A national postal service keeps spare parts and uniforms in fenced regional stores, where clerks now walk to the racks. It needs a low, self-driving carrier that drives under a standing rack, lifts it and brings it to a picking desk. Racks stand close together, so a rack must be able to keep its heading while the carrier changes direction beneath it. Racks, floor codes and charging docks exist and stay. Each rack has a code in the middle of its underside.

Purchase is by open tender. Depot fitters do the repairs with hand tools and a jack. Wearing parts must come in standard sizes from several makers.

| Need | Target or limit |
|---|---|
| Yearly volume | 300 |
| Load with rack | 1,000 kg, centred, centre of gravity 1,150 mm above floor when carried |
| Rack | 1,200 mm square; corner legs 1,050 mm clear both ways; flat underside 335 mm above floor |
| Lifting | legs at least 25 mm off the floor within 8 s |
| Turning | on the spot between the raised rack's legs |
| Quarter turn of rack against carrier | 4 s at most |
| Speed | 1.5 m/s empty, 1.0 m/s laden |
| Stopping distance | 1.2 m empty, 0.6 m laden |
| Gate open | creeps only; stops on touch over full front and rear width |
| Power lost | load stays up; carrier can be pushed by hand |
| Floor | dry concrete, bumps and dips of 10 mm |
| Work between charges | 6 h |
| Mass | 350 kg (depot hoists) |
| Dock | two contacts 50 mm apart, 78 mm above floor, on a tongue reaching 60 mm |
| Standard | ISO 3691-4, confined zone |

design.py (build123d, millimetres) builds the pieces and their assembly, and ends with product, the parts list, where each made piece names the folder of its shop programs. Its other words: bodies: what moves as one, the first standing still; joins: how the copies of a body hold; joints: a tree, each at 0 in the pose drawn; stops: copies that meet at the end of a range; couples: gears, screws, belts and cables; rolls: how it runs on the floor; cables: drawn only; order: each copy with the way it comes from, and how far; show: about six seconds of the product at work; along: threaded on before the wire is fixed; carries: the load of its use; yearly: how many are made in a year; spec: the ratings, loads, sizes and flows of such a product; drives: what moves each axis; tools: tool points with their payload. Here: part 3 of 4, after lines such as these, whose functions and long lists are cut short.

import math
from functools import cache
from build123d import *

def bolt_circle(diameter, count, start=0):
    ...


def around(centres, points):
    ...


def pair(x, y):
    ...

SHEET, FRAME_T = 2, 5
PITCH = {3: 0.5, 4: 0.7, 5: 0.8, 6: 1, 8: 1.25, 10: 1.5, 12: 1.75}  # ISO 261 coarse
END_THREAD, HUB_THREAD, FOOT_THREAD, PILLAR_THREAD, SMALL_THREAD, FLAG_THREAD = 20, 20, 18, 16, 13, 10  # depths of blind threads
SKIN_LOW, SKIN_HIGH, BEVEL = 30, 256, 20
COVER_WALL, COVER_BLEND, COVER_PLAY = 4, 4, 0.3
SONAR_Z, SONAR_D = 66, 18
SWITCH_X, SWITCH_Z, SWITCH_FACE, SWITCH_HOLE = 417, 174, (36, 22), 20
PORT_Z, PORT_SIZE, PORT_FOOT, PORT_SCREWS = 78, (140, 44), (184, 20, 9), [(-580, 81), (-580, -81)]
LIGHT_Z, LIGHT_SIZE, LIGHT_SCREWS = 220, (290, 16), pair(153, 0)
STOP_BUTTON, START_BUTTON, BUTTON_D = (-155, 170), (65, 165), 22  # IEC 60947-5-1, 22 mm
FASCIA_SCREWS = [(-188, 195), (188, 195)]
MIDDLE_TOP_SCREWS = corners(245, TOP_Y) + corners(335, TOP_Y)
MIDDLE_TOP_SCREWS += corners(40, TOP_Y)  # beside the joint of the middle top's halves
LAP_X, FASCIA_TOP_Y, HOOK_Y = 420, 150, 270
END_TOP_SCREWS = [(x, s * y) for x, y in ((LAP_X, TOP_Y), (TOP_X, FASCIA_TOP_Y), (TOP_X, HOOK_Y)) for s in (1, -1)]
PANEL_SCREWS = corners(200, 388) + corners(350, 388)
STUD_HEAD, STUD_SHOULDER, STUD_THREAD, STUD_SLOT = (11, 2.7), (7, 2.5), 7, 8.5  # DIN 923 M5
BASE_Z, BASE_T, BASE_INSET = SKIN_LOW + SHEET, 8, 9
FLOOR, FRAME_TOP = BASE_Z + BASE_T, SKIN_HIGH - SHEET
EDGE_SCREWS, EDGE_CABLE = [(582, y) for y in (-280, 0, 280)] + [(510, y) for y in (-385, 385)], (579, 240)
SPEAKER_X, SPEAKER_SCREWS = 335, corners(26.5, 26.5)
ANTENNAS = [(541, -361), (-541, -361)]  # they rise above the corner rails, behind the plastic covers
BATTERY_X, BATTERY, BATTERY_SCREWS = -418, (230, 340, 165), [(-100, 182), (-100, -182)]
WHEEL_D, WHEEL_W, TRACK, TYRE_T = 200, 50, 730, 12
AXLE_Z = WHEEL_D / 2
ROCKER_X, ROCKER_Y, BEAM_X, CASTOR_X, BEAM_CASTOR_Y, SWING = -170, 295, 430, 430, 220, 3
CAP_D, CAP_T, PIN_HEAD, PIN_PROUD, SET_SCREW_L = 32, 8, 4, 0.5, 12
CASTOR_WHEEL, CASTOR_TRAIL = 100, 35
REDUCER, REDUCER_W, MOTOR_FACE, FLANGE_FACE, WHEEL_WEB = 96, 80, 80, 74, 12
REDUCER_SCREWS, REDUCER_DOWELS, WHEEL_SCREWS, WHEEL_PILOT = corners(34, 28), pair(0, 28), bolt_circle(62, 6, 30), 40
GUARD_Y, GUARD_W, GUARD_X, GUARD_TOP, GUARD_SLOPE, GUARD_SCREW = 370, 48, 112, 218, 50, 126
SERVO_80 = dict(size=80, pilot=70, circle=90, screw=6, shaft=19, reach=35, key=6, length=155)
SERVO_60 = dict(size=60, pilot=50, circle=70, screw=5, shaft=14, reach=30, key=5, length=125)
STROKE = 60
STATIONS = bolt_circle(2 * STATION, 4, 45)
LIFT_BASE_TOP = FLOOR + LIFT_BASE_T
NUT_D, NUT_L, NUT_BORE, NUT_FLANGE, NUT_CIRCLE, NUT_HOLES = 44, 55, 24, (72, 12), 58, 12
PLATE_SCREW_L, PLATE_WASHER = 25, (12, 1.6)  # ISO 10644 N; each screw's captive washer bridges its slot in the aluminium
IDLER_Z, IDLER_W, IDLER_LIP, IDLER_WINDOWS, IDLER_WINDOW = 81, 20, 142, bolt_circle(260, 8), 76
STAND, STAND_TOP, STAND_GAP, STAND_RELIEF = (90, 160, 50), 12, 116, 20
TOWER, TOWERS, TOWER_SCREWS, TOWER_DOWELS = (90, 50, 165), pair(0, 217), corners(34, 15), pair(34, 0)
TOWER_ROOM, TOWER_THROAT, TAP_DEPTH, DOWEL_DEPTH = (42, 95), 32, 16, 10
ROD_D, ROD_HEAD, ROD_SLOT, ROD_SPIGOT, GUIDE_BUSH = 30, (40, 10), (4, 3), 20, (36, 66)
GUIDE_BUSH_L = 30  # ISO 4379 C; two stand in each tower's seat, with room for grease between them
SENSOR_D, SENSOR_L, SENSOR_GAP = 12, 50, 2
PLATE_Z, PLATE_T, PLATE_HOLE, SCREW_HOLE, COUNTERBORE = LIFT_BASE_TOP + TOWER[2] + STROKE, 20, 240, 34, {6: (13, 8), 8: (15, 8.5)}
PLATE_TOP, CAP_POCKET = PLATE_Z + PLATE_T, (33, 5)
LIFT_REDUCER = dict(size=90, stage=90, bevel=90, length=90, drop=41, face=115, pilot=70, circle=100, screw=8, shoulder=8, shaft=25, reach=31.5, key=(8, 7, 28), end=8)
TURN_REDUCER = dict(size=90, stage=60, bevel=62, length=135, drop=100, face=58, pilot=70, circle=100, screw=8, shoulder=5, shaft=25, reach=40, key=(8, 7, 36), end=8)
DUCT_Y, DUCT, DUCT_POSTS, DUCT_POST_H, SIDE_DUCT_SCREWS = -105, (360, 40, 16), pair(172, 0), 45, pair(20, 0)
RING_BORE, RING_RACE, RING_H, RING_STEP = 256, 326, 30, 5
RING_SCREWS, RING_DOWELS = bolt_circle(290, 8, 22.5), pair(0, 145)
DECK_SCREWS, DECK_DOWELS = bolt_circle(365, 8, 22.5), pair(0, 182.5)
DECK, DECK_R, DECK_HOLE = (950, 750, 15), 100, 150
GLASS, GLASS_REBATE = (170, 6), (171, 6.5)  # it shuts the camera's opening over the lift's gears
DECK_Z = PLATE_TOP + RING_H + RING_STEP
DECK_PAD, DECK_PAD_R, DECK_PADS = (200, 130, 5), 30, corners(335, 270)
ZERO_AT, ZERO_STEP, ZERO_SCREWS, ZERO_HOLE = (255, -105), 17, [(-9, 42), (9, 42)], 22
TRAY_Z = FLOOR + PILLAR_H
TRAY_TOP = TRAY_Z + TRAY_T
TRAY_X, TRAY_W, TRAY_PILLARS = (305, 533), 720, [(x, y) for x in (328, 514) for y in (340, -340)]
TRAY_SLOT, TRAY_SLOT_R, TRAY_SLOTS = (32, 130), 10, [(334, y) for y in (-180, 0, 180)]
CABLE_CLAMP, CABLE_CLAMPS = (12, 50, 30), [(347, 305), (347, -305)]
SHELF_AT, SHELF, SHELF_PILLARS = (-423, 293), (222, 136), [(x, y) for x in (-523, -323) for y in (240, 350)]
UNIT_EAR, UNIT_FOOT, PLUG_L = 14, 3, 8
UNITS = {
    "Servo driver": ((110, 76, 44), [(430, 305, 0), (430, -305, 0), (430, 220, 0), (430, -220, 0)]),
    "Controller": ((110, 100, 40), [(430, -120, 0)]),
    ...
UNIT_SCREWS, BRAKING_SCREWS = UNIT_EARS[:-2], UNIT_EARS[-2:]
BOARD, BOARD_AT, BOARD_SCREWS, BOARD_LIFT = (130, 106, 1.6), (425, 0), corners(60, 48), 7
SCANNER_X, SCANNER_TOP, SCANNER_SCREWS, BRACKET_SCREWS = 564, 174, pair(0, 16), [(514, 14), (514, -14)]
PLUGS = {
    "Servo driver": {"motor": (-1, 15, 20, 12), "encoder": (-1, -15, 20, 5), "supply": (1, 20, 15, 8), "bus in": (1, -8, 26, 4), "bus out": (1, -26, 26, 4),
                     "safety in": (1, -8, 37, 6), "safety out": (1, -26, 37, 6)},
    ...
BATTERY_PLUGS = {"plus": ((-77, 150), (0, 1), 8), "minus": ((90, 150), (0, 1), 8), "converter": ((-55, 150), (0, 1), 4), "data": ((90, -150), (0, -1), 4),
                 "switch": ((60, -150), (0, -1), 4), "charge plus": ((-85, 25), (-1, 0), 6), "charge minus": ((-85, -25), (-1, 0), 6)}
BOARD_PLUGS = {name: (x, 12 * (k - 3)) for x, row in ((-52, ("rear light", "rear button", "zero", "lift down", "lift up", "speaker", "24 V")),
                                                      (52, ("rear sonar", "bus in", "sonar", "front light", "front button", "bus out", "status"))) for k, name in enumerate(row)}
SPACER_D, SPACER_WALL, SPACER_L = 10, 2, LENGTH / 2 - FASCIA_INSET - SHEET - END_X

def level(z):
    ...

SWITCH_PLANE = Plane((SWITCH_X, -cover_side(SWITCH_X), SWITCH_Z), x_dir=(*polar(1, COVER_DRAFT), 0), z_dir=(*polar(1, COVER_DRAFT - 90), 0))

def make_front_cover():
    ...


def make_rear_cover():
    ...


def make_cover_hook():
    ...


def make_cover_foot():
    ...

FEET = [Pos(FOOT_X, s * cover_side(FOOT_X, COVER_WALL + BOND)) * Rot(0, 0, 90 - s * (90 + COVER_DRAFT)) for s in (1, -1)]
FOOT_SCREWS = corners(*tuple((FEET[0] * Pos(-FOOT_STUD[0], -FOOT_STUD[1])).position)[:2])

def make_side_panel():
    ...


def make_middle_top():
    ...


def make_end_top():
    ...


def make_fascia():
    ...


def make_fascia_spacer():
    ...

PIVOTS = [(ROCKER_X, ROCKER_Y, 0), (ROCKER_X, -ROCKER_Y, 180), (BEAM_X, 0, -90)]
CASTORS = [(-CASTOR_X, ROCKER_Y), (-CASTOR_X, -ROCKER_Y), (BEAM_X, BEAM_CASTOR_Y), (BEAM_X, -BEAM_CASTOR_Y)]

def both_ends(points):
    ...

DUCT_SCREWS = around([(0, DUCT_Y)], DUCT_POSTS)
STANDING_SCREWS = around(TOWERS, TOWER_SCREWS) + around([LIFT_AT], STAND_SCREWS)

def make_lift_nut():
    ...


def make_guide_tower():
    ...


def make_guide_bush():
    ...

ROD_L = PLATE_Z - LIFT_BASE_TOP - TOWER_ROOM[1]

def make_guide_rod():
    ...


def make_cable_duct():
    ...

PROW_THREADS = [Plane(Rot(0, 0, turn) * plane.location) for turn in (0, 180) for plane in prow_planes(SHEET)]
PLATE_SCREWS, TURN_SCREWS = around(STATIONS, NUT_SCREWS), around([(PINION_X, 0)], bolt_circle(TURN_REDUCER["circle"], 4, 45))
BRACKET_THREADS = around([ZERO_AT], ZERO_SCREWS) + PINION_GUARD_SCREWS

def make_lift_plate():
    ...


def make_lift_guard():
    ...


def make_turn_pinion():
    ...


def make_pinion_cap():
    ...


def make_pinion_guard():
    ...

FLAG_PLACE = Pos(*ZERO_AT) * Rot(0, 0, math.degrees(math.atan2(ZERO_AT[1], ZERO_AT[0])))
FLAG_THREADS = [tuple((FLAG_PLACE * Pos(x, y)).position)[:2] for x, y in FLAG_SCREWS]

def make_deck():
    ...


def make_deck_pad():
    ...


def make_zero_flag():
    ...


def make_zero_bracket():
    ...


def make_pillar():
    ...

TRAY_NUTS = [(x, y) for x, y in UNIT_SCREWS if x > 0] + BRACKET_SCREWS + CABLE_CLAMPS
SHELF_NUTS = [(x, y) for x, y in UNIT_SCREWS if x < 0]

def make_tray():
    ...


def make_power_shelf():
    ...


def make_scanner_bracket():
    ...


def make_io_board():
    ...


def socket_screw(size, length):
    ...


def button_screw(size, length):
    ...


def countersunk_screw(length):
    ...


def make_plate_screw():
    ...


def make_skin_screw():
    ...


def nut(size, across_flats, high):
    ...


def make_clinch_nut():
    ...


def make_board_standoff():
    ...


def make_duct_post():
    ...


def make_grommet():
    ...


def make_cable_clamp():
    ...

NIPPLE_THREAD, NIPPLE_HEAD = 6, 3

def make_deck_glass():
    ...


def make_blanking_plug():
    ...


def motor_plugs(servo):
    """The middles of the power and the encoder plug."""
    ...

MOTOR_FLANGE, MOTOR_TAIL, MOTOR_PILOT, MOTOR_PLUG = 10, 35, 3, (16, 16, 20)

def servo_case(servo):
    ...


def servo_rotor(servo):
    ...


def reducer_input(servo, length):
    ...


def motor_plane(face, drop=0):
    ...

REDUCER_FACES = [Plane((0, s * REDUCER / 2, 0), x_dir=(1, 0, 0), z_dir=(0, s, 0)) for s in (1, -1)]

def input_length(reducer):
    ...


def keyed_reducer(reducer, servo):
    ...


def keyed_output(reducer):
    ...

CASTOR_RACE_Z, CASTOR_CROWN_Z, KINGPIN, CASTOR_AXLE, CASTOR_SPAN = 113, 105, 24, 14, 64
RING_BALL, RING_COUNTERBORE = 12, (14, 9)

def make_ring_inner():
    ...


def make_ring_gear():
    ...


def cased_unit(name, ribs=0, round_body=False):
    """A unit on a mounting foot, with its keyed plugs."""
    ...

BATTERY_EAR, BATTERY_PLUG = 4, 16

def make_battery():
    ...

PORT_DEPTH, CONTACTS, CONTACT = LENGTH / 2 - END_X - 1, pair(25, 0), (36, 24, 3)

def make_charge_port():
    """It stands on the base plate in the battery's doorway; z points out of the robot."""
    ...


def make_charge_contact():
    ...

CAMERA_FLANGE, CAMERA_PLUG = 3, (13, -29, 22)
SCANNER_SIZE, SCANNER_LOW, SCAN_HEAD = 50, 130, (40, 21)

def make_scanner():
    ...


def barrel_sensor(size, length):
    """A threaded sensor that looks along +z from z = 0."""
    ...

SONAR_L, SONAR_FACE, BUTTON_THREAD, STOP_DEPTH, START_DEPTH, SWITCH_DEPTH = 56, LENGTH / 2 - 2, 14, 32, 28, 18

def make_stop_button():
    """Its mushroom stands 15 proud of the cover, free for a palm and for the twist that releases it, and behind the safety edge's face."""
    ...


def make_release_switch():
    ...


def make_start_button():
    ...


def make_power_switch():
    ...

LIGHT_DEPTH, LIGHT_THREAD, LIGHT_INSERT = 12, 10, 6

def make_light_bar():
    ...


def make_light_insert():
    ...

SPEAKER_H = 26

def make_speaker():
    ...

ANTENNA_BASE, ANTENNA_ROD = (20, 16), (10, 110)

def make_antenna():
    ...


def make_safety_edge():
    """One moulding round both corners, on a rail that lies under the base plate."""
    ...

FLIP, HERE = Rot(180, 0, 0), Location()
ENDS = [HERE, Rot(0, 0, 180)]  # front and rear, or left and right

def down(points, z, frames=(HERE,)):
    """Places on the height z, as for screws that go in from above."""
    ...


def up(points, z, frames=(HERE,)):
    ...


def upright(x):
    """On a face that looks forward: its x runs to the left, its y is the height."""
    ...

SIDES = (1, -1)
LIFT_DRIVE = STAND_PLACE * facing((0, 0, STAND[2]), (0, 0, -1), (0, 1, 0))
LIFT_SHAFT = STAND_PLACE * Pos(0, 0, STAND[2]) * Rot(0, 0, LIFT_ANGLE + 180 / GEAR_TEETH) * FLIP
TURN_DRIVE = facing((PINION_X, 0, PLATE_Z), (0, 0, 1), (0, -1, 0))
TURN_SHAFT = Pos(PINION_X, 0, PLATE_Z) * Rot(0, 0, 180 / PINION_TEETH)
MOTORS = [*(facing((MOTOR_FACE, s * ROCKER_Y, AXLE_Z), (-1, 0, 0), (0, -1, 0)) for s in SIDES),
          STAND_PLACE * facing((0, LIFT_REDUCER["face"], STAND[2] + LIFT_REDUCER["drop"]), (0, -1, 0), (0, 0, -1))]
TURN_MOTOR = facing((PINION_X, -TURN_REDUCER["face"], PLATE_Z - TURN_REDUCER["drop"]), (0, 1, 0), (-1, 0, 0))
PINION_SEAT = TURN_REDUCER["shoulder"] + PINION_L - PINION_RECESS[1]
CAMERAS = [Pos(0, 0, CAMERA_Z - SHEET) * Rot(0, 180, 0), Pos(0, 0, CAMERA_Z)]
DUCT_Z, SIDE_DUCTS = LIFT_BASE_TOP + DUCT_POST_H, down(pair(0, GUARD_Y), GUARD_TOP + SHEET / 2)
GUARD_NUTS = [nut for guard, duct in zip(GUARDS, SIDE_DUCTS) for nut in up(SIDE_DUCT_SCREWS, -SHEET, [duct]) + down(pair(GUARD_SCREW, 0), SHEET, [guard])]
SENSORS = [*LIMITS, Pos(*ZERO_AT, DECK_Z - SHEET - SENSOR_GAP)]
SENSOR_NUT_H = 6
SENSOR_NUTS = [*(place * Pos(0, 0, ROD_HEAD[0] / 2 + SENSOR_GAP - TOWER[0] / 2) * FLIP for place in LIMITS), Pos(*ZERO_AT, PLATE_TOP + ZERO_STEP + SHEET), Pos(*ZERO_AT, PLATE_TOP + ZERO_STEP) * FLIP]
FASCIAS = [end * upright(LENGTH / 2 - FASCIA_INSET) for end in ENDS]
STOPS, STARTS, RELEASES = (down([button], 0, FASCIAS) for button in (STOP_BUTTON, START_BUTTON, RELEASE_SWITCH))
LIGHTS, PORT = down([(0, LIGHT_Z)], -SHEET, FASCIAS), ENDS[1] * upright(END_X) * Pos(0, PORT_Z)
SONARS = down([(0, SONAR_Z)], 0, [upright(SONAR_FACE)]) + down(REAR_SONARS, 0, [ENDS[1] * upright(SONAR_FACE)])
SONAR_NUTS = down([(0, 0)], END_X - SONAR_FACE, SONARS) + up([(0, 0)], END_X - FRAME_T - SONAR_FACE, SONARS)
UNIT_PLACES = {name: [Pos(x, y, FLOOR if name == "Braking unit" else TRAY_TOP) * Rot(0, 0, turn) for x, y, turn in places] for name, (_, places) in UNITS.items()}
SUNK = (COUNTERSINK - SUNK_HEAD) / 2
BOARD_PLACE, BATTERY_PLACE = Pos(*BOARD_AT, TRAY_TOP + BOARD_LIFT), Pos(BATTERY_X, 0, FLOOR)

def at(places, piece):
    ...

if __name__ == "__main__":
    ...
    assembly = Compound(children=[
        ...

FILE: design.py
        LIFT_DRIVE * keyed_reducer(LIFT_REDUCER, SERVO_80),  # Lift reducer-1
        MOTORS[2] * reducer_input(SERVO_80, input_length(LIFT_REDUCER)),  # Lift input-1
        LIFT_SHAFT * keyed_output(LIFT_REDUCER),  # Lift output-1
        *at(down(bolt_circle(LIFT_REDUCER["circle"], 4, 45), STAND_TOP, [LIFT_DRIVE]), button_screw(8, 25)),  # Lift reducer screw
        *at(down(TOWERS, LIFT_BASE_TOP), make_guide_tower()),  # Guide tower
        *at([place for depth in (GUIDE_BUSH[1], GUIDE_BUSH_L) for place in down(TOWERS, LIFT_BASE_TOP + TOWER[2] - depth)], make_guide_bush()),  # Guide bush
        *at(down(TOWERS, PLATE_Z - ROD_L), make_guide_rod()),  # Guide rod
        *at(up(STANDING_SCREWS, FLOOR), socket_screw(8, 45)),  # Tower screw
        *at(SENSORS, barrel_sensor(SENSOR_D, SENSOR_L)),  # Proximity switch
        *at(SENSOR_NUTS, nut(SENSOR_D, 18, SENSOR_NUT_H)),  # Sensor nut
        *at(down(DUCT_SCREWS, LIFT_BASE_TOP), make_duct_post()),  # Duct post
        *at([Pos(0, DUCT_Y, DUCT_Z), *SIDE_DUCTS], make_cable_duct()),  # Cable duct
        *at(down(DUCT_SCREWS, DUCT_Z + SHEET), button_screw(5, 10)),  # Duct screw
        *at(down(SIDE_DUCT_SCREWS, SHEET, SIDE_DUCTS), button_screw(4, 6)),  # Side duct screw
        *at(down(STATIONS, PLATE_Z - NUT_L), make_lift_nut()),  # Lift nut
        Pos(0, 0, PLATE_Z) * make_lift_plate(),  # Lift plate-1
        *at(down(PLATE_SCREWS, PLATE_TOP - COUNTERBORE[6][1]), make_plate_screw()),  # Plate screw
        *at(down([(0, 0)], PLATE_Z, ENDS), make_lift_guard()),  # Lift guard
        *at([Pos(0, 0, PLATE_Z) * plane.offset(SHEET).location for plane in PROW_THREADS], button_screw(5, 12)),  # Lift guard screw
        TURN_DRIVE * keyed_reducer(TURN_REDUCER, SERVO_60),  # Turn reducer-1
        TURN_MOTOR * reducer_input(SERVO_60, input_length(TURN_REDUCER)),  # Turn input-1
        TURN_SHAFT * keyed_output(TURN_REDUCER),  # Turn output-1
        *at(down(TURN_SCREWS, PLATE_TOP - COUNTERBORE[8][1]), socket_screw(8, 25)),  # Turn reducer screw
        TURN_MOTOR * servo_case(SERVO_60),  # Turn servo-1
        TURN_MOTOR * servo_rotor(SERVO_60),  # Turn rotor-1
        *at(up(bolt_circle(SERVO_60["circle"], 4, 45), -MOTOR_FLANGE, [TURN_MOTOR]), socket_screw(5, 20)),  # Turn servo screw
        TURN_SHAFT * Pos(0, 0, TURN_REDUCER["shoulder"]) * make_turn_pinion(),  # Turn pinion-1
        TURN_SHAFT * Pos(0, 0, PINION_SEAT) * make_pinion_cap(),  # Pinion cap-1
        TURN_SHAFT * Pos(0, 0, PINION_SEAT + CAP_T - SUNK) * countersunk_screw(20),  # Pinion screw-1
        Pos(0, 0, PLATE_TOP) * make_ring_inner(),  # Ring inner-1
        Pos(0, 0, PLATE_TOP) * make_ring_gear(),  # Ring gear-1
        *at(down(RING_SCREWS, PLATE_TOP + RING_H - RING_COUNTERBORE[1]), socket_screw(8, 35)),  # Ring screw
        Pos(*ZERO_AT, PLATE_TOP) * make_zero_bracket(),  # Zero bracket-1
        Pos(0, 0, PLATE_TOP) * make_pinion_guard(),  # Pinion guard-1
        *at(down(BRACKET_THREADS, PLATE_TOP + SHEET), socket_screw(5, 16)),  # Bracket screw
        Pos(0, 0, DECK_Z) * make_deck(),  # Deck-1
        *at(down(DECK_SCREWS, DECK_Z + DECK[2] - SUNK), countersunk_screw(30)),  # Deck screw
        *at(down(DECK_PADS, DECK_Z + DECK[2]), make_deck_pad()),  # Deck pad
        Pos(0, 0, DECK_Z + DECK[2] - GLASS_REBATE[1]) * make_deck_glass(),  # Deck glass-1
        *at(down(STATIONS, DECK_Z + DECK[2]), make_blanking_plug()),  # Blanking plug
        Pos(0, 0, DECK_Z) * FLAG_PLACE * make_zero_flag(),  # Zero flag-1
        *at(up(FLAG_THREADS, DECK_Z - SHEET), button_screw(4, 10)),  # Flag screw
        Pos(SPEAKER_X, 0, FLOOR) * make_speaker(),  # Speaker-1
        *at(down(around([(SPEAKER_X, 0)], SPEAKER_SCREWS), FLOOR + 3), socket_screw(4, 10)),  # Speaker screw
        *at(down(TRAY_PILLARS + SHELF_PILLARS, FLOOR), make_pillar()),  # Pillar
        *at(up(TRAY_PILLARS + SHELF_PILLARS, BASE_Z), button_screw(6, 20)),  # Pillar screw
        Pos(0, 0, TRAY_Z) * make_tray(),  # Tray-1
        Pos(0, 0, TRAY_Z) * make_power_shelf(),  # Power shelf-1
        *at(down(TRAY_PILLARS + SHELF_PILLARS, TRAY_TOP), button_screw(6, 16)),  # Tray screw
        *at(up(TRAY_NUTS + SHELF_NUTS, TRAY_Z) + GUARD_NUTS, make_clinch_nut()),  # Clinch nut
        *at(down(TRAY_SLOTS, TRAY_Z), make_grommet()),  # Grommet
        *at(down(CABLE_CLAMPS, TRAY_TOP), make_cable_clamp()),  # Cable clamp
        *at(down(CABLE_CLAMPS, TRAY_TOP + CABLE_CLAMP[2]), socket_screw(4, 35)),  # Cable clamp screw
        *at(UNIT_PLACES["Servo driver"], cased_unit("Servo driver", ribs=9)),  # Servo driver
        *at(UNIT_PLACES["Controller"], cased_unit("Controller", ribs=11)),  # Controller
        *at(UNIT_PLACES["Safety relay"], cased_unit("Safety relay")),  # Safety relay
        *at(UNIT_PLACES["Distribution block"], cased_unit("Distribution block")),  # Distribution block
        *at(UNIT_PLACES["Fuse holder"], cased_unit("Fuse holder")),  # Fuse holder
        *at(UNIT_PLACES["Contactor"], cased_unit("Contactor", round_body=True)),  # Contactor
        *at(UNIT_PLACES["Converter"], cased_unit("Converter", ribs=7)),  # Converter
        *at(UNIT_PLACES["Braking unit"], cased_unit("Braking unit", ribs=5)),  # Braking unit
        *at(down(UNIT_SCREWS, TRAY_TOP + UNIT_FOOT) + down(BRAKING_SCREWS, FLOOR + UNIT_FOOT), socket_screw(4, 10)),  # Unit screw
        *at(down(ANTENNAS, FLOOR), make_antenna()),  # Antenna
        *at(down(around([BOARD_AT], BOARD_SCREWS), TRAY_Z), make_board_standoff()),  # Board standoff
        BOARD_PLACE * make_io_board(),  # IO board-1
        *at(down(BOARD_SCREWS, BOARD[2], [BOARD_PLACE]), button_screw(3, 6)),  # Board screw
        HERE * make_scanner_bracket(),  # Scanner bracket-1
        Pos(SCANNER_X, 0) * make_scanner(),  # Scanner-1
        *at(down(around([(SCANNER_X, 0)], SCANNER_SCREWS), SCANNER_TOP + SHEET) + down(BRACKET_SCREWS, TRAY_TOP + SHEET), button_screw(4, 8)),  # Scanner screw
        *at(SONARS, barrel_sensor(SONAR_D, SONAR_L)),  # Sonar
        *at(SONAR_NUTS, nut(SONAR_D, 24, 4)),  # Sonar nut
        BATTERY_PLACE * make_battery(),  # Battery-1
        *at(down(BATTERY_SCREWS, BATTERY_EAR, [BATTERY_PLACE]), socket_screw(8, 12)),  # Battery screw
        PORT * make_charge_port(),  # Charge port-1
        *at(down(CONTACTS, 0, [PORT]), make_charge_contact()),  # Charge contact
        *at(down(PORT_SCREWS, FLOOR + PORT_FOOT[2]), socket_screw(5, 16)),  # Port screw
        *at(ENDS, make_safety_edge()),  # Safety edge
        *at(up(both_ends(EDGE_SCREWS), SKIN_LOW), button_screw(5, 10)),  # Edge screw
        *at(ENDS, make_fascia()),  # Fascia
        *at(down(FASCIA_SCREWS, -SHEET - SPACER_L, FASCIAS), make_fascia_spacer()),  # Fascia spacer
        *at(down(FASCIA_SCREWS, 0, FASCIAS), button_screw(5, 30)),  # Fascia screw
        *at(LIGHTS, make_light_bar()),  # Light bar
        *at(down(LIGHT_SCREWS, 0, LIGHTS), make_light_insert()),  # Light insert
        *at(down(LIGHT_SCREWS, SHEET, LIGHTS), button_screw(4, 10)),  # Light screw
        *at(STOPS, make_stop_button()),  # Stop button
        *at(STARTS, make_start_button()),  # Start button
        *at(RELEASES, make_release_switch()),  # Release switch
        *at(up([(0, 0)], -SHEET, STOPS + STARTS + RELEASES), nut(BUTTON_D, 27, 5)),  # Button nut
        *at(ENDS, make_side_panel()),  # Side panel
        *at(up(PANEL_SCREWS + FOOT_SCREWS, BASE_Z), make_skin_screw()),  # Skin screw
        ENDS[0] * make_front_cover(),  # Front cover-1
        ENDS[1] * make_rear_cover(),  # Rear cover-1
        *at(down(pair(0, HOOK_Y), 0, ENDS), make_cover_hook()),  # Cover hook
        *at([end * foot for end in ENDS for foot in FEET], make_cover_foot()),  # Cover foot
        SWITCH_PLANE.location * make_power_switch(),  # Power switch-1
        SWITCH_PLANE.offset(-COVER_WALL).location * FLIP * nut(SWITCH_HOLE - 1, 24, 4),  # Switch nut-1
        *at(down([(0, 0)], SKIN_HIGH, ENDS), make_middle_top()),  # Middle top
        *at(down([(0, 0)], SKIN_HIGH, ENDS), make_end_top()),  # End top

        *at(down(MIDDLE_TOP_SCREWS + both_ends(END_TOP_SCREWS), SKIN_HIGH + SHEET), button_screw(5, 10)),  # Top screw
    ])


# ---- Wiring

BEND = 3.5  # bend radius, in cable diameters
RED, DARK, POWER, SIGNAL, SAFETY = "red rubber", "black rubber", "orange rubber", "grey rubber", "yellow rubber"


def port(place, point, way):
    """Where a cable leaves a piece, and which way."""
    return Axis(point, way).located(place)


def plug(name, label, k=0):
    end, y, z, _ = PLUGS[name][label]
    return port(UNIT_PLACES[name][k], (end * (UNITS[name][0][0] / 2 + PLUG_L), y, z), (end, 0, 0))


def driver(label, axis):
    return plug("Servo driver", label, ("left", "right", "lift", "turn").index(axis))


def battery(label):
    (x, y), (u, v), _ = BATTERY_PLUGS[label]
    return port(BATTERY_PLACE, (x + u * BATTERY_PLUG / 2, y + v * BATTERY_PLUG / 2, BATTERY[2] + BATTERY_PLUG / 2), (u, v, 0))


def board(label):
    return port(BOARD_PLACE, (*BOARD_PLUGS[label], BOARD[2]), (0, 0, 1))


def behind(place, depth, x=0, y=0):
    return port(place, (x, y, -depth), (0, 0, -1))


def beside(place, depth, radius, way):
    """A plug on the side of a round body, where there is no room behind it."""
    return port(place, (radius * way[0], radius * way[1], 4 - depth), way)


def motor(place, servo, k, way):
    """The power (0) or encoder (1) plug of a servo."""
    return port(place, Vector(motor_plugs(servo)[k]) + Vector(*(w * size / 2 for w, size in zip(way, MOTOR_PLUG))), way)


def clip(x, y, z):
    """Where a cable's loop to a moving link begins; the fixed run leaves it forward."""
    return Axis((x, y, z), (1, 0, 0))


def side_run(y, start, end, layer=0):
    """Through the duct on a wheel guard."""
    return [(x, y, GUARD_TOP + 9 + 6 * layer) for x in (start, end)]


def drop(y, z, lane):
    """Down the tray's slot, through the bulkhead, and into the lift's duct."""
    return [(331, y, z), (331, y, DUCT_LANE), (240, lane, DUCT_LANE)]


def bends(d, *points):
    """Points and directions along a cable that runs round the given corners."""
    points = [Vector(point) for point in points]
    marks = [(points[0], (points[1] - points[0]).normalized())]
    for a, b, c in zip(points, points[1:], points[2:]):
        u, v = (b - a).normalized(), (c - b).normalized()
        half = math.radians(u.get_angle(v)) / 2
        middle = b + (v - u).normalized() * (BEND * d * (1 / math.cos(half) - 1))
        marks += [(b - u * (BEND * d * math.tan(half)), u), (middle, (u + v).normalized()), (b + v * (BEND * d * math.tan(half)), v)]
    marks.append((points[-1], (points[-1] - points[-2]).normalized()))
    return [mark for mark, after in zip(marks, marks[1:]) if (after[0] - mark[0]).length > 0.2 or mark is marks[0]] + marks[-1:]


def cable(d, finish, start, end, *turns, loop=()):
    """A cable from plug to plug. A loop, (body, corners on that body, plug), goes on from its end to a plug that moves."""
    marks = [["chassis", *mark] for mark in bends(d, start.position, *turns, end.position)]
    if loop:
        body, *lead, socket = loop
        marks += [[body, *mark] for mark in (bends(d, *lead, socket.position) if lead else [(socket.position, -socket.direction)])]
    return {"d": d, "finish": finish, "through": marks}


def feed(start, end, *turns):
    """Plus and minus as single cores, one above the other."""
    return [cable(5, finish, start.located(Pos(0, 0, rise)), end.located(Pos(0, 0, rise)), *(Vector(turn) + Vector(0, 0, rise) for turn in turns)) for finish, rise in ((RED, 3), (DARK, -3))]


TAIL, HEAD, OUT, ACROSS, BACKWARD, UNDER = (0, 0, -1), (0, 0, 1), (0, 1, 0), (1, 0, 0), (-1, 0, 0), (0, -1, 0)
DUCT_LANE = DUCT_Z + 12
SCANNER_BACK = upright(SCANNER_X) * Pos(0, (SCANNER_LOW + SCANNER_TOP) / 2 - 4)
EDGE_PORTS = [port(end, (*EDGE_CABLE, FLOOR + 4), (0, 0, 1)) for end in ENDS]
BATTERY_LANE = FLOOR + BATTERY[2] + BATTERY_PLUG / 2
STOP_PORTS = [behind(place, STOP_DEPTH) for place in STOPS]
ANTENNA_PORTS = [port(place, (way[0] * ANTENNA_BASE[0] / math.sqrt(3), 0, ANTENNA_BASE[1] / 2), way) for place, way in zip(down(ANTENNAS, FLOOR), (BACKWARD, ACROSS))]
SONAR_LINKS = [[beside(place, SONAR_L, (SONAR_D - 3) / 2, way) for way in (OUT, BACKWARD)] for place in SONARS[1:]]
LIFT_POWER, LIFT_ENCODER, TURN_ENCODER = motor(MOTORS[2], SERVO_80, 0, ACROSS), motor(MOTORS[2], SERVO_80, 1, TAIL), motor(TURN_MOTOR, SERVO_60, 1, HEAD)

# Rails
#   Battery, 51.2 V (58.4 V full), 80 A, 160 A for 10 s: the power switch closes the enable loop of its protection board, and with it open every rail is dead.
#     Plus goes through the 100 A fuse and the 150 A contactor to the distribution block, minus straight to it (16 mm2 each). Both wheels at peak and the turntable draw 120 A for a second.
#     The contactor charges the drivers' capacitors through its resistor before it closes.
#     The charging port goes to the protection board too (6 mm2 each, 40 A), which connects it only to a charger.
#   Drives, 51.2 V: from the block, through a slow 40 A fuse each, to the four drivers (two cores of 6 mm2; 20 A, 60 A peak).
#     The braking unit lies across this rail behind a slow 16 A fuse: what the battery cannot take back, 1.5 kJ a stop at most, goes into its resistor at 62 V (62 A for 0.4 s).
#     A chopper that fails short draws 51 A or more and blows that fuse in some 5 s; the resistor's thermal switch opens the stop circuit at 120 C, and so drops the contactor.
#   Controls, 24 V, 6 A: from the converter, which is fused at 5 A ahead of the contactor, through fuses in the block to controller (3 A), I/O board (3 A) and safety relay (5 A); 4 A in all.
#     The board makes its own 3.3 V.
# Loads and inputs
#   Wheel, lift and turn servos: each from its driver by one cable for phases and brake (4 x 2.5 + 2 x 0.5 mm2, 12 across; turn: 4 x 1.5 + 2 x 0.5, 10 across) and one for the encoder.
#   Drivers and I/O board: two CAN lines from the controller. Cameras, scanner (supply and data), battery data and both antennas: controller.
#   Two safety cables (10 x 0.34 mm2) run from the relay through two drivers each. They carry 24 V for the drivers' logic and encoders, which so keep their positions through every stop,
#     both channels of safe torque off, the call to ramp down, the choice of safe speed, and the brakes' 24 V. That comes through the relay's contacts alone, never from the drives' rail.
#   Limit and zero switches, sonars (the rear two on one input), start buttons and the relay's state: optocouplers of the I/O board. Light bars and speaker: its MOSFET outputs.
#   Stop buttons, safety edges, release switches, the braking unit's thermal switch, the scanner's area outputs and the controller's mode lines: inputs of the safety relay.
# Modes
#   It works in a fenced store (ISO 3691-4, confined zone). The scanner is an obstacle lidar, not a guard for people: while a gate is open, and outside the fence, the robot only creeps.
#   The controller calls for a mode by two antivalent pairs on the relay's mode plug, and the relay sets the scanner's field and the drivers' safe speed together; the scanner is never blanked.
#     Empty: 1.5 m/s, field 1200 long. Laden: 1.0 m/s, field 700 long, shaped round the carried rack's legs. Under a rack: 0.3 m/s, field 200 long and 950 wide, which passes between the legs.
#     Creep: 0.05 m/s. It alone allows backing, as onto the charger, and holds when no mode is called or a wire is broken.
# Stops
#   Scanner: the relay calls the ramp, and then takes off the torque and closes the brakes. The contactor stays in, and the robot goes on when the field is clear.
#   Stop buttons, safety edges and thermal switch (IEC 60204-1, category 1): the relay calls the ramp, and after 1.2 s, whatever the drivers have done, its timed outputs take off the torque,
#     close all brakes and drop the contactor, whose mirror contact it checks. This stop latches: after a press on a start button the I/O board resets the relay, through an optocoupler on its status plug.
#   At creep the relay does so at once: 4 mm to switch an edge, 4 in 80 ms of delay and 2 on the brakes alone. An edge gives 33 or more, and 13 against a lying test piece of 200.
#   Only if the supply or a driver fails do the brakes stop the robot from speed, with 330 J each at most.
#   Either release switch holds the torque off and opens the wheels' brakes alone, also in a latched stop, so that the robot can be pushed.
# The fixed runs are tied to tray, ducts and frames, and the loops begin at a clamp or a tie; the ties are left out
CABLES = [
    # Battery, charging and the 24 V rail
    cable(8, RED, battery("plus"), plug("Fuse holder", "in"), (-495, 190, BATTERY_LANE), (-495, 222, 207)),
    cable(8, RED, plug("Fuse holder", "out"), plug("Contactor", "in"), (-502, 340, 207)),
    cable(8, RED, plug("Contactor", "out"), plug("Distribution block", "plus"), (-340, 340, 224), *side_run(366, -305, 336), (336, 164, 224)),
    cable(8, DARK, battery("minus"), plug("Distribution block", "minus"), (-328, 185, BATTERY_LANE), (-328, 230, 223), (-328, 290, 223), *side_run(357, -260, 324), (324, 148, 224)),
    cable(6, RED, behind(PORT, 0, -CONTACTS[0][0], 17), battery("charge plus"), (-546, 25, 95), (-546, 25, BATTERY_LANE)),
    cable(6, DARK, behind(PORT, 0, CONTACTS[0][0], 17), battery("charge minus"), (-546, -25, 95), (-546, -25, BATTERY_LANE)),
    cable(4, DARK, behind(SWITCH_PLANE.location, SWITCH_DEPTH), battery("switch"), (416, -382, 174), (280, -382, 174), *side_run(-382, 225, -225),
          (-260, -382, 208), (-358, -382, 208), (-358, -210, 208), (-358, -185, BATTERY_LANE)),
    cable(4, RED, plug("Fuse holder", "converter"), plug("Converter", "plus"), (-487, 324, 207), (-458, 324, 207), (-458, 280, 207)),
    cable(4, DARK, battery("converter"), plug("Converter", "minus"), (-473, 195, BATTERY_LANE), (-473, 222, 207), (-473, 250, 207)),
    cable(5, DARK, plug("Converter", "out"), plug("Distribution block", "24 V in"), (-300, 265, 207), (-300, 374, 207), (-255, 374, 207), *side_run(374, -225, 225),
          (265, 374, 197), (309, 374, 197), (309, 170, 197), (309, 132, 204)),
    cable(4, DARK, plug("Distribution block", "relay"), plug("Safety relay", "24 V"), (346, 132, 224), (346, 95, 224)),
    cable(4, DARK, plug("Distribution block", "controller"), plug("Controller", "24 V"), (524, 132, 224), (524, 108, 242), (524, -104, 242), (524, -134, 219)),
    cable(4, DARK, plug("Distribution block", "board"), board("24 V"), (356, 116, 204), (356, 116, 248), (356, 80, 248), (373, 64, 248), (373, 36, 248)),
    *(cable(5, finish, plug("Distribution block", "braking").located(Pos(0, side)), plug("Braking unit", "supply").located(Pos(0, -side)), (335 + side, 164 + side, 204), (335 + side, 164 + side, 160),
            (313 + side, 164 + side, 110), (313 + side, 164 + side, 65), (313 + side, 358 - side, 65)) for finish, side in ((RED, 3), (DARK, -3))),
    # Drivers and servos
    *feed(plug("Distribution block", "lift"), driver("supply", "lift"), (528, 164, 204), (528, 240, 204)),
    *feed(plug("Distribution block", "left"), driver("supply", "left"), (540, 148, 204), (540, 325, 204)),
    *feed(plug("Distribution block", "turn"), driver("supply", "turn"), (528, 116, 204), (528, -200, 204)),
    *feed(plug("Distribution block", "right"), driver("supply", "right"), (540, 132, 204), (540, -285, 204)),
    cable(12, POWER, driver("motor", "left"), clip(305, 320, 209), loop=("left rocker", motor(MOTORS[0], SERVO_80, 0, TAIL))),
    cable(5, SIGNAL, driver("encoder", "left"), clip(315, 290, 209), loop=("left rocker", motor(MOTORS[0], SERVO_80, 1, TAIL))),
    cable(12, POWER, driver("motor", "right"), clip(305, -290, 209), loop=("right rocker", motor(MOTORS[1], SERVO_80, 0, TAIL))),
    cable(5, SIGNAL, driver("encoder", "right"), clip(315, -320, 209), loop=("right rocker", motor(MOTORS[1], SERVO_80, 1, TAIL))),
    cable(12, POWER, driver("motor", "lift"), LIFT_POWER, (324, 235, 209), (324, 235, 118), LIFT_POWER.position + LIFT_POWER.direction * 45),
    cable(5, SIGNAL, driver("encoder", "lift"), LIFT_ENCODER, (LIFT_ENCODER.position.X, 205, 209), (LIFT_ENCODER.position.X, 248, 209), LIFT_ENCODER.position + LIFT_ENCODER.direction * 25),
    # The turn servo's cables are tied at the front of the duct, and rise from it in a bow 330 long, which takes the stroke at 10 diameters' radius.
    cable(10, POWER, driver("motor", "turn"), clip(120, -106, DUCT_LANE), *drop(-205, 209, -106), loop=("lift plate", motor(TURN_MOTOR, SERVO_60, 0, BACKWARD))),
    cable(5, SIGNAL, driver("encoder", "turn"), clip(120, -118, DUCT_LANE), *drop(-235, 209, -118), loop=("lift plate", *(TURN_ENCODER.position + (x, 34, 0) for x in (30, 0)), TURN_ENCODER)),
    # Buses, data and radio
    cable(4, SIGNAL, plug("Controller", "bus A"), driver("bus in", "turn"), (512, -158, 219), (512, -228, 215)),
    cable(4, SIGNAL, driver("bus out", "turn"), driver("bus in", "right"), (512, -246, 215), (512, -313, 215)),
    cable(4, SIGNAL, plug("Controller", "bus B"), board("bus in"), (510, -82, 219), (510, -24, 226), (477, -24, 226)),
    cable(4, SIGNAL, board("bus out"), driver("bus out", "lift"), (477, 24, 234), (536, 24, 234), (536, 130, 234), (536, 160, 215), (536, 194, 215)),
    cable(4, SIGNAL, driver("bus in", "lift"), driver("bus out", "left"), (512, 212, 215), (512, 279, 215)),
    cable(5, SIGNAL, plug("Controller", "floor camera"), port(CAMERAS[0], CAMERA_PLUG, UNDER), *drop(-152, 205, -97), (60, -97, DUCT_LANE), (25, -97, 141), (-13, -97, 141), (-13, -62, 141), (-13, -45, 126)),
    cable(5, SIGNAL, plug("Controller", "rack camera"), port(CAMERAS[1], CAMERA_PLUG, UNDER), *drop(-132, 205, -91), (90, -91, DUCT_LANE), (43, -91, 172), (13, -91, 172)),
    cable(5, SIGNAL, plug("Controller", "scanner"), behind(SCANNER_BACK, SCANNER_SIZE / 2, -12), (508, -106, 205), (524, -106, 216), (560, -106, 216), (560, -106, 148), (516, -106, 148), (516, -12, 148)),
    cable(4, SIGNAL, plug("Controller", "battery"), battery("data"), (316, -90, 217), *side_run(-358, 316, -328), (-328, -200, BATTERY_LANE)),
    cable(3, DARK, plug("Controller", "front antenna"), ANTENNA_PORTS[0], (510, -146, 223), (530, -146, 234), (556, -146, 234), (556, -340, 234), (540, -378, 200), (512, -378, 150), (512, -361, 110), (512, -361, 48)),
    cable(3, DARK, plug("Controller", "rear antenna"), ANTENNA_PORTS[1], (354, -162, 223), (354, -185, 233), *side_run(-382, 354, -470, 1), (-512, -386, 190), (-512, -386, 150), (-512, -361, 110), (-512, -361, 48)),
    # Stop circuit
    cable(6, SAFETY, plug("Safety relay", "left drivers"), driver("safety out", "lift"), (546, 95, 226), (546, 194, 226)),
    cable(6, SAFETY, driver("safety in", "lift"), driver("safety out", "left"), (516, 212, 226), (516, 279, 226)),
    cable(6, SAFETY, plug("Safety relay", "right drivers"), driver("safety in", "turn"), (546, 65, 226), (546, -228, 226)),
    cable(6, SAFETY, driver("safety out", "turn"), driver("safety in", "right"), (516, -246, 226), (516, -313, 226)),
    cable(4, SAFETY, plug("Contactor", "coil"), plug("Safety relay", "coil"), (-335, 320, 205), (-335, 380, 205), (-255, 380, 205), *side_run(380, -225, 225),
          (265, 380, 197), (315, 380, 197), (315, 110, 197), (315, 80, 203)),
    cable(4, SAFETY, plug("Safety relay", "front stop"), STOP_PORTS[0], (510, 65, 203), (524, 65, 214), (549, 65, 214), (549, 35, 200), (549, -155, 200), (549, -155, 170)),
    cable(4, SAFETY, STOP_PORTS[1], plug("Safety relay", "rear stop"), (-549, 155, 170), (-549, 155, 205), (-549, 385, 205), (-255, 385, 205), *side_run(385, -225, 225),
          (265, 385, 197), (321, 385, 197), (321, 125, 197), (321, 95, 203)),
    cable(4, SAFETY, plug("Safety relay", "front edge"), EDGE_PORTS[0], (510, 95, 203), (524, 95, 214), (560, 95, 214), (560, 240, 214), (560, 240, 95), (579, 240, 72)),
    cable(4, SAFETY, plug("Safety relay", "rear edge"), EDGE_PORTS[1], (340, 65, 203), (340, 35, 240), (340, -376, 240), *side_run(-376, 280, -400), (-460, -376, 200), (-553, -376, 200),
          (-553, -240, 200), (-553, -240, 140), (-579, -240, 110)),
    cable(4, SAFETY, plug("Safety relay", "scanner"), behind(SCANNER_BACK, SCANNER_SIZE / 2, 12), (510, 80, 203), (524, 80, 214), (552, 80, 214), (552, 80, 148), (516, 80, 148), (516, 12, 148)),
    cable(4, SAFETY, plug("Safety relay", "front release"), behind(RELEASES[0], START_DEPTH), (554, 80, 226), (554, 125, 226), (552, 155, 205), (552, 155, 170)),
    cable(4, SAFETY, plug("Safety relay", "rear release"), behind(RELEASES[1], START_DEPTH), (316, 80, 224), (316, 50, 233), *side_run(-358, 316, -380, 1),
          (-420, -358, 214), (-547, -358, 214), (-547, -155, 214), (-547, -155, 170)),
    cable(4, SAFETY, plug("Safety relay", "status"), board("status"), (351, 65, 224), (351, 30, 236), (450, 30, 236), (477, 36, 236)),
    cable(4, SAFETY, plug("Safety relay", "mode"), plug("Controller", "mode"), (353, 65, 214), (353, -76, 214)),
    cable(4, SAFETY, plug("Safety relay", "thermal switch"), plug("Braking unit", "thermal switch"), (334, 80, 214), (334, 122, 214), (334, 122, 160), (313, 122, 110), (313, 122, 52), (313, 358, 52)),
    # The I/O board's switches, sensors, lamps and speaker
    cable(4, DARK, board("zero"), clip(305, -105, 150), (373, -12, 220), (344, -12, 220), (344, -12, 150), (344, -105, 150), loop=("lift plate", behind(SENSORS[2], SENSOR_L))),
    cable(4, DARK, board("lift up"), behind(SENSORS[0], SENSOR_L), (373, 12, 220), (340, 12, 220), (340, 12, 160), (315, -5, 160), (315, -217, 160)),
    cable(4, DARK, board("lift down"), behind(SENSORS[1], SENSOR_L), (373, 0, 220), (334, 0, 220), (334, 0, 112), (312, -30, 112), (312, -217, 112), (125, -217, 112), (100, -217, 100)),
    cable(4, DARK, board("speaker"), Axis((SPEAKER_X, 0, FLOOR + SPEAKER_H), (0, 0, 1)), (373, 24, 220), (340, 24, 220), (340, 24, 115), (SPEAKER_X, 0, 90)),
    cable(4, DARK, board("front light"), behind(LIGHTS[0], LIGHT_DEPTH), (477, 0, LIGHT_Z)),
    cable(4, DARK, board("front button"), behind(STARTS[0], START_DEPTH), (477, 12, 220), (556, 12, 220), (556, 45, 190), (548, 65, 165)),
    cable(4, DARK, board("sonar"), behind(SONARS[0], SONAR_L), (477, -12, 232), (556, -12, 232), (556, -45, 200), (556, -45, 130), (520, -45, 100), (520, 0, 66)),
    cable(4, DARK, board("rear sonar"), SONAR_LINKS[0][0], (477, -36, 235), (450, -46, 235), (324, -46, 233), *side_run(-364, 324, -541, 1),
          (-541, -262, 233), (-541, -262, 170), (-546, -262, 120)),
    # The link between the rear sonars goes over the battery's doorway.
    cable(4, DARK, SONAR_LINKS[0][1], SONAR_LINKS[1][0], (-546, -222, SONAR_Z), (-546, -222, 120), (-541, -222, 170), (-541, -222, 241), (-541, 262, 241), (-541, 262, 170), (-546, 262, 120)),
    cable(4, DARK, board("rear light"), behind(LIGHTS[1], LIGHT_DEPTH, 100), (373, -36, 226), (332, -36, 226), *side_run(-370, 332, -556), (-556, -100, LIGHT_Z)),
    cable(4, DARK, board("rear button"), behind(STARTS[1], START_DEPTH), (373, -24, 226), (324, -24, 226), *side_run(-364, 324, -548), (-548, -65, 226), (-548, -65, 165)),
]


# ---- The product

X, Y, Z = (1, 0, 0), (0, 1, 0), (0, 0, 1)
BACK, RIGHT, BELOW = (-1, 0, 0), (0, -1, 0), (0, 0, -1)
ORANGE, GREY, BLACK, ZINC, BRIGHT, HARD = "#ee5a1e paint", "#3c3f42 paint", "black paint", "zinc steel", "aluminium", "steel"
S235, S355, DC01, C45, BRONZE = "mild steel S235", "structural steel S355", "steel DC01", "steel C45", "phosphor bronze"
ALU, ALU_SHEET = "aluminium 6061-T6", "aluminium 5052-H32"


def copies(name, first, last=None):
    return [f"{name}-{k}" for k in range(first, (last or first) + 1)]


def batch(name, count, k=0):
    """The k-th set of that many copies."""
    return copies(name, k * count + 1, (k + 1) * count)


def each(k, *names):
    return [f"{name}-{k}" for name in names]


def female(points, size, depth, plane=Plane.XY, pitch=None):
    return [{"male": False, "d": size, "pitch": pitch or PITCH[size], "from": plane.from_local_coords((x, y, 0)), "to": plane.from_local_coords((x, y, -depth))} for x, y in points]


def male(size, pitch, length):
    return [{"male": True, "d": size, "pitch": pitch, "from": (0, 0, 0), "to": (0, 0, -length)}]


def unit(name, finish, grams, threads=None, **more):
    return {"bought": name, "finish": finish, "grams": grams, **({"threads": threads} if threads else {}), **more}


def ring_nut(size, high):
    return unit(f"panel nut M{size}x1", "chrome", 6, female([(0, 0)], size, high, level(high), 1))


def adapter_threads(servo, plane):
    return female(bolt_circle(servo["circle"], 4, 45), servo["screw"], 14, plane)


def keyed_unit(prefix, name, reducer, servo, grams):
    return {f"{prefix} reducer": unit(name, BRIGHT, grams[0], adapter_threads(servo, motor_plane(reducer["face"], reducer["drop"])) + female(bolt_circle(reducer["circle"], 4, 45), reducer["screw"], TAP_DEPTH)),
            f"{prefix} input": unit(name, HARD, grams[1]),
            f"{prefix} output": unit(name, HARD, grams[2], female([(0, 0)], reducer["end"], END_THREAD, level(reducer["shoulder"] + reducer["reach"])))}


MADE = {
    (S355, BLACK): ["Base plate", "Floor rib", "Rocker arm", "Castor beam", "Pivot hub", "Reducer pad", "Castor pad"],
    (S235, BLACK): ["Side frame", "End frame", "Rear frame", "Corner rail", "Bulkhead"],
    (S355, ZINC): ["End cap", "Pinion cap"],
    (S235, ZINC): ["Bearing retainer", "Hub cap", "Fascia spacer"],
    (DC01, ZINC): ["Wheel guard", "Camera bracket", "Cable duct", "Zero flag", "Zero bracket", "Scanner bracket", "Cover hook", "Cover foot"],
    (DC01, BLACK): ["Lift guard", "Fascia", "Pinion guard"],
    (DC01, ORANGE): ["Side panel"],
    ("ABS", ORANGE): ["Front cover", "Rear cover"],
    (ALU_SHEET, GREY): ["Middle top", "End top"],
    (ALU_SHEET, BRIGHT): ["Tray", "Power shelf"],
    (ALU, BRIGHT): ["Pivot seat", "Lift base", "Idler hub", "Motor stand", "Guide tower", "Pillar"],
    (ALU, BLACK): ["Lift plate", "Deck"],
    (C45, HARD): ["Pivot pin", "Lift screw", "Screw gear", "Idler", "Guide rod", "Turn pinion"],
    (BRONZE, "bronze"): ["Lift nut"],
    ("rubber NBR", "black rubber"): ["Deck pad"],
    ("FR4", "green plastic"): ["IO board"],
}
STANDARD = {
    "ISO4762 M4x10": ["Speaker screw", "Unit screw"], "ISO4762 M4x12": ["Camera screw"], "ISO4762 M4x35": ["Cable clamp screw"], "ISO4762 M5x16": ["Bracket screw", "Port screw"],
    "ISO4762 M5x20": ["Turn servo screw"], "ISO4762 M6x20": ["Servo screw"], "ISO4762 M6x45": ["Hub screw"],
    "ISO4762 M8x12": ["Battery screw"], "ISO4762 M8x20": ["Seat screw", "Cap screw"], "ISO4762 M8x25": ["Wheel screw", "Turn reducer screw"], "ISO4762 M8x35": ["Reducer screw", "Ring screw"],
    "ISO4762 M8x45": ["Tower screw"], "ISO4762 M10x16": ["Castor screw"], "ISO7045 M3x6": ["Board screw"], "ISO7380 M4x6": ["Side duct screw"], "ISO7380 M4x8": ["Scanner screw"], "ISO7380 M4x10": ["Flag screw"],
    "ISO7380 M4x12": ["Wheel guard screw"], "ISO7380 M5x10": ["Duct screw", "Edge screw"], "ISO7380 M5x16": ["Retainer screw"], "ISO7380 M5x30": ["Fascia screw"],
    "ISO7380 M6x16": ["Tray screw"], "ISO7380 M6x20": ["Pillar screw"], "ISO7380 M8x25": ["Lift base screw", "Lift reducer screw"], "ISO4026 M6x12": ["Set screw"],
    "ISO10642 M8x20": ["Pinion screw"], "ISO2338 8x16": ["Dowel"], "ISO4032 M4": ["Camera nut"], "ISO4035 M12x1": ["Sensor nut"], "CLINCH M4": ["Clinch nut"], "STANDOFF M3x10": ["Board standoff"],
}
BLACKENED = {"Top screw": "ISO7380 M5x10", "Lift guard screw": "ISO7380 M5x12", "Light screw": "ISO7380 M4x10", "Deck screw": "ISO10642 M8x30"}
BIG_SERVO = "servo motor 48 V 750 W 3000 rpm, 80 frame, with 2.4 N m spring brake and multi-turn absolute encoder"
SMALL_SERVO = "servo motor 48 V 400 W 3000 rpm, 60 frame, with spring brake and multi-turn absolute encoder"
WHEEL_GEARS, WHEEL = "right-angle planetary reducer 20:1 with flange output, 6 kN radial", "drive wheel 200 x 50, polyurethane on aluminium, 6 kN"
CASTOR, SLEWING_RING = "twin-wheel swivel castor 100, 4 kN, plate 135 x 110", "four-point slewing bearing 256 x 405, sealed, outer gear module 2.5, 160 teeth"
THRUST_BEARING, THIN_BEARING, CHARGE_PORT = "double-row angular ball bearing 3205-2RS", "ball bearing 6824-2RS C3", "charging contact block 60 V 40 A"
LIGHT_BAR = "LED light bar 24 V 3 W, in a polycarbonate case with brass inserts"
BOUGHT = {
    "Servo": unit(BIG_SERVO, BLACK, 2700), "Servo rotor": unit(BIG_SERVO, HARD, 900),
    "Turn servo": unit(SMALL_SERVO, BLACK, 1350), "Turn rotor": unit(SMALL_SERVO, HARD, 450),
    "Drive reducer": unit(WHEEL_GEARS, BRIGHT, 3300, adapter_threads(SERVO_80, motor_plane(MOTOR_FACE)) + [t for face in REDUCER_FACES for t in female(REDUCER_SCREWS, 8, TAP_DEPTH, face)]),
    "Drive input": unit(WHEEL_GEARS, HARD, 250), "Drive output": unit(WHEEL_GEARS, HARD, 2200, female(WHEEL_SCREWS, 8, 14, level(FLANGE_FACE))),
    **keyed_unit("Lift", "reducer 25:1, size 90, planetary input stage and spiral bevel output, keyed shaft 25", LIFT_REDUCER, SERVO_80, (3900, 350, 1050)),
    **keyed_unit("Turn", "right-angle planetary reducer 40:1, size 90, keyed shaft 25, 120 N m, 5 kN radial", TURN_REDUCER, SERVO_60, (2900, 130, 1200)),
    "Wheel hub": unit(WHEEL, BRIGHT, 1100), "Tyre": unit(WHEEL, "#c99a62 plastic", 420),
    "Castor plate": unit(CASTOR, ZINC, 950), "Castor fork": unit(CASTOR, ZINC, 900), "Castor wheel": unit(CASTOR, "#c99a62 plastic", 900),
    "Ring inner": unit(SLEWING_RING, HARD, 6800), "Ring gear": unit(SLEWING_RING, HARD, 9900, female(DECK_SCREWS, 8, END_THREAD, level(RING_H + RING_STEP))),
    "Screw bearing outer": unit(THRUST_BEARING, HARD, 120), "Screw bearing inner": unit(THRUST_BEARING, HARD, 60),
    "Idler bearing outer": unit(THIN_BEARING, HARD, 340), "Idler bearing inner": unit(THIN_BEARING, HARD, 190),
    "Key": unit("parallel key DIN 6885 A 8x7x25", HARD, 10),
    "Pivot bush": unit("flanged bronze bush ISO 4379 F 25 x 32 x 20", "bronze", 67, material=BRONZE),
    "Guide bush": unit("bronze bush ISO 4379 C 30 x 36 x 30", "bronze", 82, material=BRONZE),
    "Grommet": unit("oblong rubber grommet for a slot 32 x 130 in 3 mm sheet", "black rubber", 8, material="rubber NBR"),
    "Deck glass": unit("toughened glass disc 170 x 6, anti-reflection coated", "clear", 340, material="glass"),
    "Blanking plug": unit("rubber blanking plug for a 20 mm hole", "black rubber", 5, material="rubber NBR"),
    "Cable clamp": unit("twin cable clamp for 12 and 5 mm, polyamide", "black plastic", 15),
    "Plate screw": unit("socket head screw ISO 4762 M6x25 8.8 with captive hardened washer 12 x 1.6, ISO 10644", HARD, 10, male(6, 1, PLATE_SCREW_L - PLATE_WASHER[1])),
    "Skin screw": unit("shoulder screw DIN 923 M5 x 2.5", ZINC, 4, male(5, 0.8, STUD_THREAD)),
    "Grease nipple": unit("funnel grease nipple DIN 3405 A M6", ZINC, 2, male(6, 1, NIPPLE_THREAD)),
    "Duct post": unit("hexagon spacer M5 x 45, male and female", "brass", 20, male(5, 0.8, 8) + female([(0, 0)], 5, 10, level(DUCT_POST_H))),
    "Battery": unit("lithium iron phosphate battery 51.2 V 40 Ah, 80 A, 160 A for 10 s, with protection board, enable input and thermistors", "#27466e paint", 24000),
    "Charge port": unit(CHARGE_PORT, "black plastic", 220), "Charge contact": unit(CHARGE_PORT, "copper", 25),
    "Servo driver": unit("servo driver 48 V (80 V at most), 20 A, 60 A peak, with 24 V logic supply, two-channel safe torque off, safe stop 1, safe speed and CAN", "#24272b paint", 480),
    "Braking unit": unit("brake chopper with resistor, on at 62 V, 1 ohm, 150 W, 4 kW for 1 s, with thermal switch 120 C", BRIGHT, 450),
    "Controller": unit("vehicle controller 24 V 15 W, with gyroscope, Wi-Fi, CAN and four 24 V outputs", BRIGHT, 600),
    "Antenna": unit("Wi-Fi antenna 2.4 and 5 GHz with M8 stud and coaxial lead", "black plastic", 35, male(8, 1.25, BASE_T)),
    "Safety relay": unit("configurable safety relay 24 V, PL d, with two-channel, 8k2 edge, mode, PNP and feedback inputs, field outputs and timed 4 A outputs", "yellow plastic", 280),
    "Distribution block": unit("distribution block, 80 V 125 A and 24 V 10 A, with four slow 40 A fuses, a slow one of 16 A, one of 5 A and two of 3 A", "grey plastic", 260),
    "Fuse holder": unit("fuse holder with 100 A main fuse and 5 A converter fuse, 80 V", "black plastic", 80),
    "Contactor": unit("DC contactor 80 V 150 A, coil 24 V, with mirror contact and pre-charge relay and resistor", "black plastic", 380),
    "Converter": unit("DC converter 48 V (72 V at most) to 24 V, 6 A", BRIGHT, 280),
    "Camera": unit("code-reading camera 24 V with polarised ring light", "#24272b paint", 130),
    "Scanner": unit("obstacle lidar 24 V, 50 x 50, class 1, 180 degrees, 5 m, with switched fields and PNP area outputs", "black plastic", 240, female(SCANNER_SCREWS, 4, 8, level(SCANNER_TOP))),
    "Sonar": unit("ultrasonic sensor M18x1, 24 V", "black plastic", 40, male(SONAR_D, 1, SONAR_L - 8)), "Sonar nut": ring_nut(SONAR_D, 4),
    "Proximity switch": unit("inductive proximity switch M12x1, 24 V, 4 mm", "chrome", 25, male(SENSOR_D, 1, SENSOR_L - 8)),
    "Safety edge": unit("safety edge 863 wide, moulded foam round both corners on an aluminium rail, 8k2, switches in 4 mm, overtravel 29 mm", "black rubber", 560),
    "Speaker": unit("voice alarm speaker 24 V 3 W", "black plastic", 110),
    "Light bar": unit(LIGHT_BAR, "#35e07a plastic", 108, material="PC"), "Light insert": unit(LIGHT_BAR, "brass", 1, female([(0, 0)], 4, LIGHT_THREAD)),
    "Stop button": unit("emergency stop button 22 mm, mushroom 32, twist to release, two break contacts, 24 V 3 A", "red plastic", 35, male(BUTTON_D, 1, BUTTON_THREAD)),
    "Release switch": unit("key switch 22 mm, 24 V 3 A, one make and one break contact", "black plastic", 45, male(BUTTON_D, 1, BUTTON_THREAD)),
    "Start button": unit("push button 22 mm, 24 V 2 A", "chrome", 30, male(BUTTON_D, 1, BUTTON_THREAD)), "Button nut": ring_nut(BUTTON_D, 5),
    "Power switch": unit("rocker switch 60 V 1 A with M19 body", "black plastic", 14, male(SWITCH_HOLE - 1, 1, SWITCH_DEPTH - 4)), "Switch nut": ring_nut(SWITCH_HOLE - 1, 4),
}
PIECES = {
    **{name: {"folder": name.lower().replace(" ", "_"), "material": material, "finish": finish} for (material, finish), names in MADE.items() for name in names},
    **{name: {"bought": size} for size, names in STANDARD.items() for name in names},
    **{name: {"bought": size, "finish": "blackened steel"} for name, size in BLACKENED.items()},
    **BOUGHT,
}

HANDS, CORNER_NAMES = ("left", "right"), ("rear left", "rear right", "front left", "front right")
BODIES = {
    "chassis": ["Base plate-1"],
    **{f"{hand} rocker": [*each(k + 1, "Rocker arm", "Pivot hub", "Reducer pad", "Castor pad", "Castor plate", "Drive reducer", "Servo"), *batch("Pivot bush", 2, k), *copies("Dowel", 9 + 2 * k, 10 + 2 * k),
                          *batch("Castor screw", 4, k), *batch("Reducer screw", 4, k), *batch("Servo screw", 4, k)] for k, hand in enumerate(HANDS)},
    **{f"{hand} wheel": [*each(k + 1, "Drive output", "Wheel hub", "Tyre"), *batch("Wheel screw", 6, k)] for k, hand in enumerate(HANDS)},
    **{f"{hand} rotor": each(k + 1, "Servo rotor", "Drive input") for k, hand in enumerate(HANDS)},
    "castor beam": ["Castor beam-1", "Pivot hub-3", *batch("Pivot bush", 2, 2), *batch("Castor pad", 2, 1), *batch("Castor plate", 2, 1), *batch("Castor screw", 8, 1)],
    **{f"{corner} fork": each(k + 1, "Castor fork") for k, corner in enumerate(CORNER_NAMES)},
    **{f"{corner} castor": each(k + 1, "Castor wheel") for k, corner in enumerate(CORNER_NAMES)},
    **{f"screw {k}": [*each(k, "Lift screw", "Grease nipple", "Key", "Screw gear", "Screw bearing inner"), *each(k + 3, "End cap", "Cap screw")] for k in (1, 2, 3, 4)},
    "idler": ["Idler-1", "Idler bearing outer-1"],
    "lift pinion": ["Lift output-1", "Screw gear-5", "End cap-8", "Cap screw-8"],
    "lift rotor": ["Servo rotor-3", "Lift input-1"],
    "lift plate": [*each(1, "Lift plate", "Turn reducer", "Turn servo", "Ring inner", "Zero bracket", "Pinion guard"), "Proximity switch-3", *batch("Lift nut", 4), *batch("Plate screw", 16), *batch("Guide rod", 2),
                   *copies("End cap", 9, 10), *copies("Cap screw", 9, 10), *batch("Lift guard", 2), *batch("Lift guard screw", 8), *batch("Turn servo screw", 4), *batch("Ring screw", 8),
                   *batch("Turn reducer screw", 4), *batch("Bracket screw", 4), *copies("Sensor nut", 3, 4), *copies("Dowel", 19, 20)],
    "deck": [*each(1, "Deck", "Deck glass", "Ring gear", "Zero flag"), *batch("Deck screw", 8), *batch("Deck pad", 4), *batch("Blanking plug", 4), *batch("Flag screw", 2), *copies("Dowel", 21, 22)],
    "turn pinion": each(1, "Turn output", "Turn pinion", "Pinion cap", "Pinion screw"),
    "turn rotor": each(1, "Turn rotor", "Turn input"),
}


def hinge(name, on, at, axis, moves=None, **more):
    return {"name": name, "type": "hinge", "on": on, "moves": moves or name, "at": at, "axis": axis, **more}


# On a level floor these three stay at 0; they swing only where a wheel meets a dip or a bump.
SWINGS = ["left rocker", "right rocker", "castor beam"]
JOINTS = [
    *(hinge(name, "chassis", (x, y, AXLE_Z), X if name == "castor beam" else Y, range=[-SWING, SWING], holds_by="load") for name, (x, y, _) in zip(SWINGS, PIVOTS)),
    *(hinge(f"{hand} wheel", f"{hand} rocker", (0, s * TRACK / 2, AXLE_Z), Y) for hand, s in zip(HANDS, SIDES)),
    *(hinge(f"{hand} rotor", f"{hand} rocker", motor.position, X) for hand, motor in zip(HANDS, MOTORS)),
    *(hinge(f"{corner} swivel", SWINGS[min(k, 2)], (*CASTORS[k], CASTOR_RACE_Z), Z, f"{corner} fork") for k, corner in enumerate(CORNER_NAMES)),
    *(hinge(f"{corner} castor", f"{corner} fork", (x - CASTOR_TRAIL, y, CASTOR_WHEEL / 2), Y) for corner, (x, y) in zip(CORNER_NAMES, CASTORS)),
    {"name": "lift", "type": "slide", "on": "chassis", "moves": "lift plate", "at": (0, 0, PLATE_Z), "axis": Z, "range": [-STROKE, 0]},
    *(hinge(f"screw {k + 1}", "chassis", (x, y, LIFT_BASE_TOP), Z) for k, (x, y) in enumerate(STATIONS)),
    hinge("idler", "chassis", (0, 0, IDLER_Z), Z),
    hinge("lift pinion", "chassis", LIFT_SHAFT.position, Z),
    hinge("lift rotor", "chassis", MOTORS[2].position, Y),
    hinge("turntable", "lift plate", (0, 0, DECK_Z), Z, "deck"),
    hinge("turn pinion", "lift plate", TURN_SHAFT.position, Z),
    hinge("turn rotor", "lift plate", TURN_MOTOR.position, Y),
]
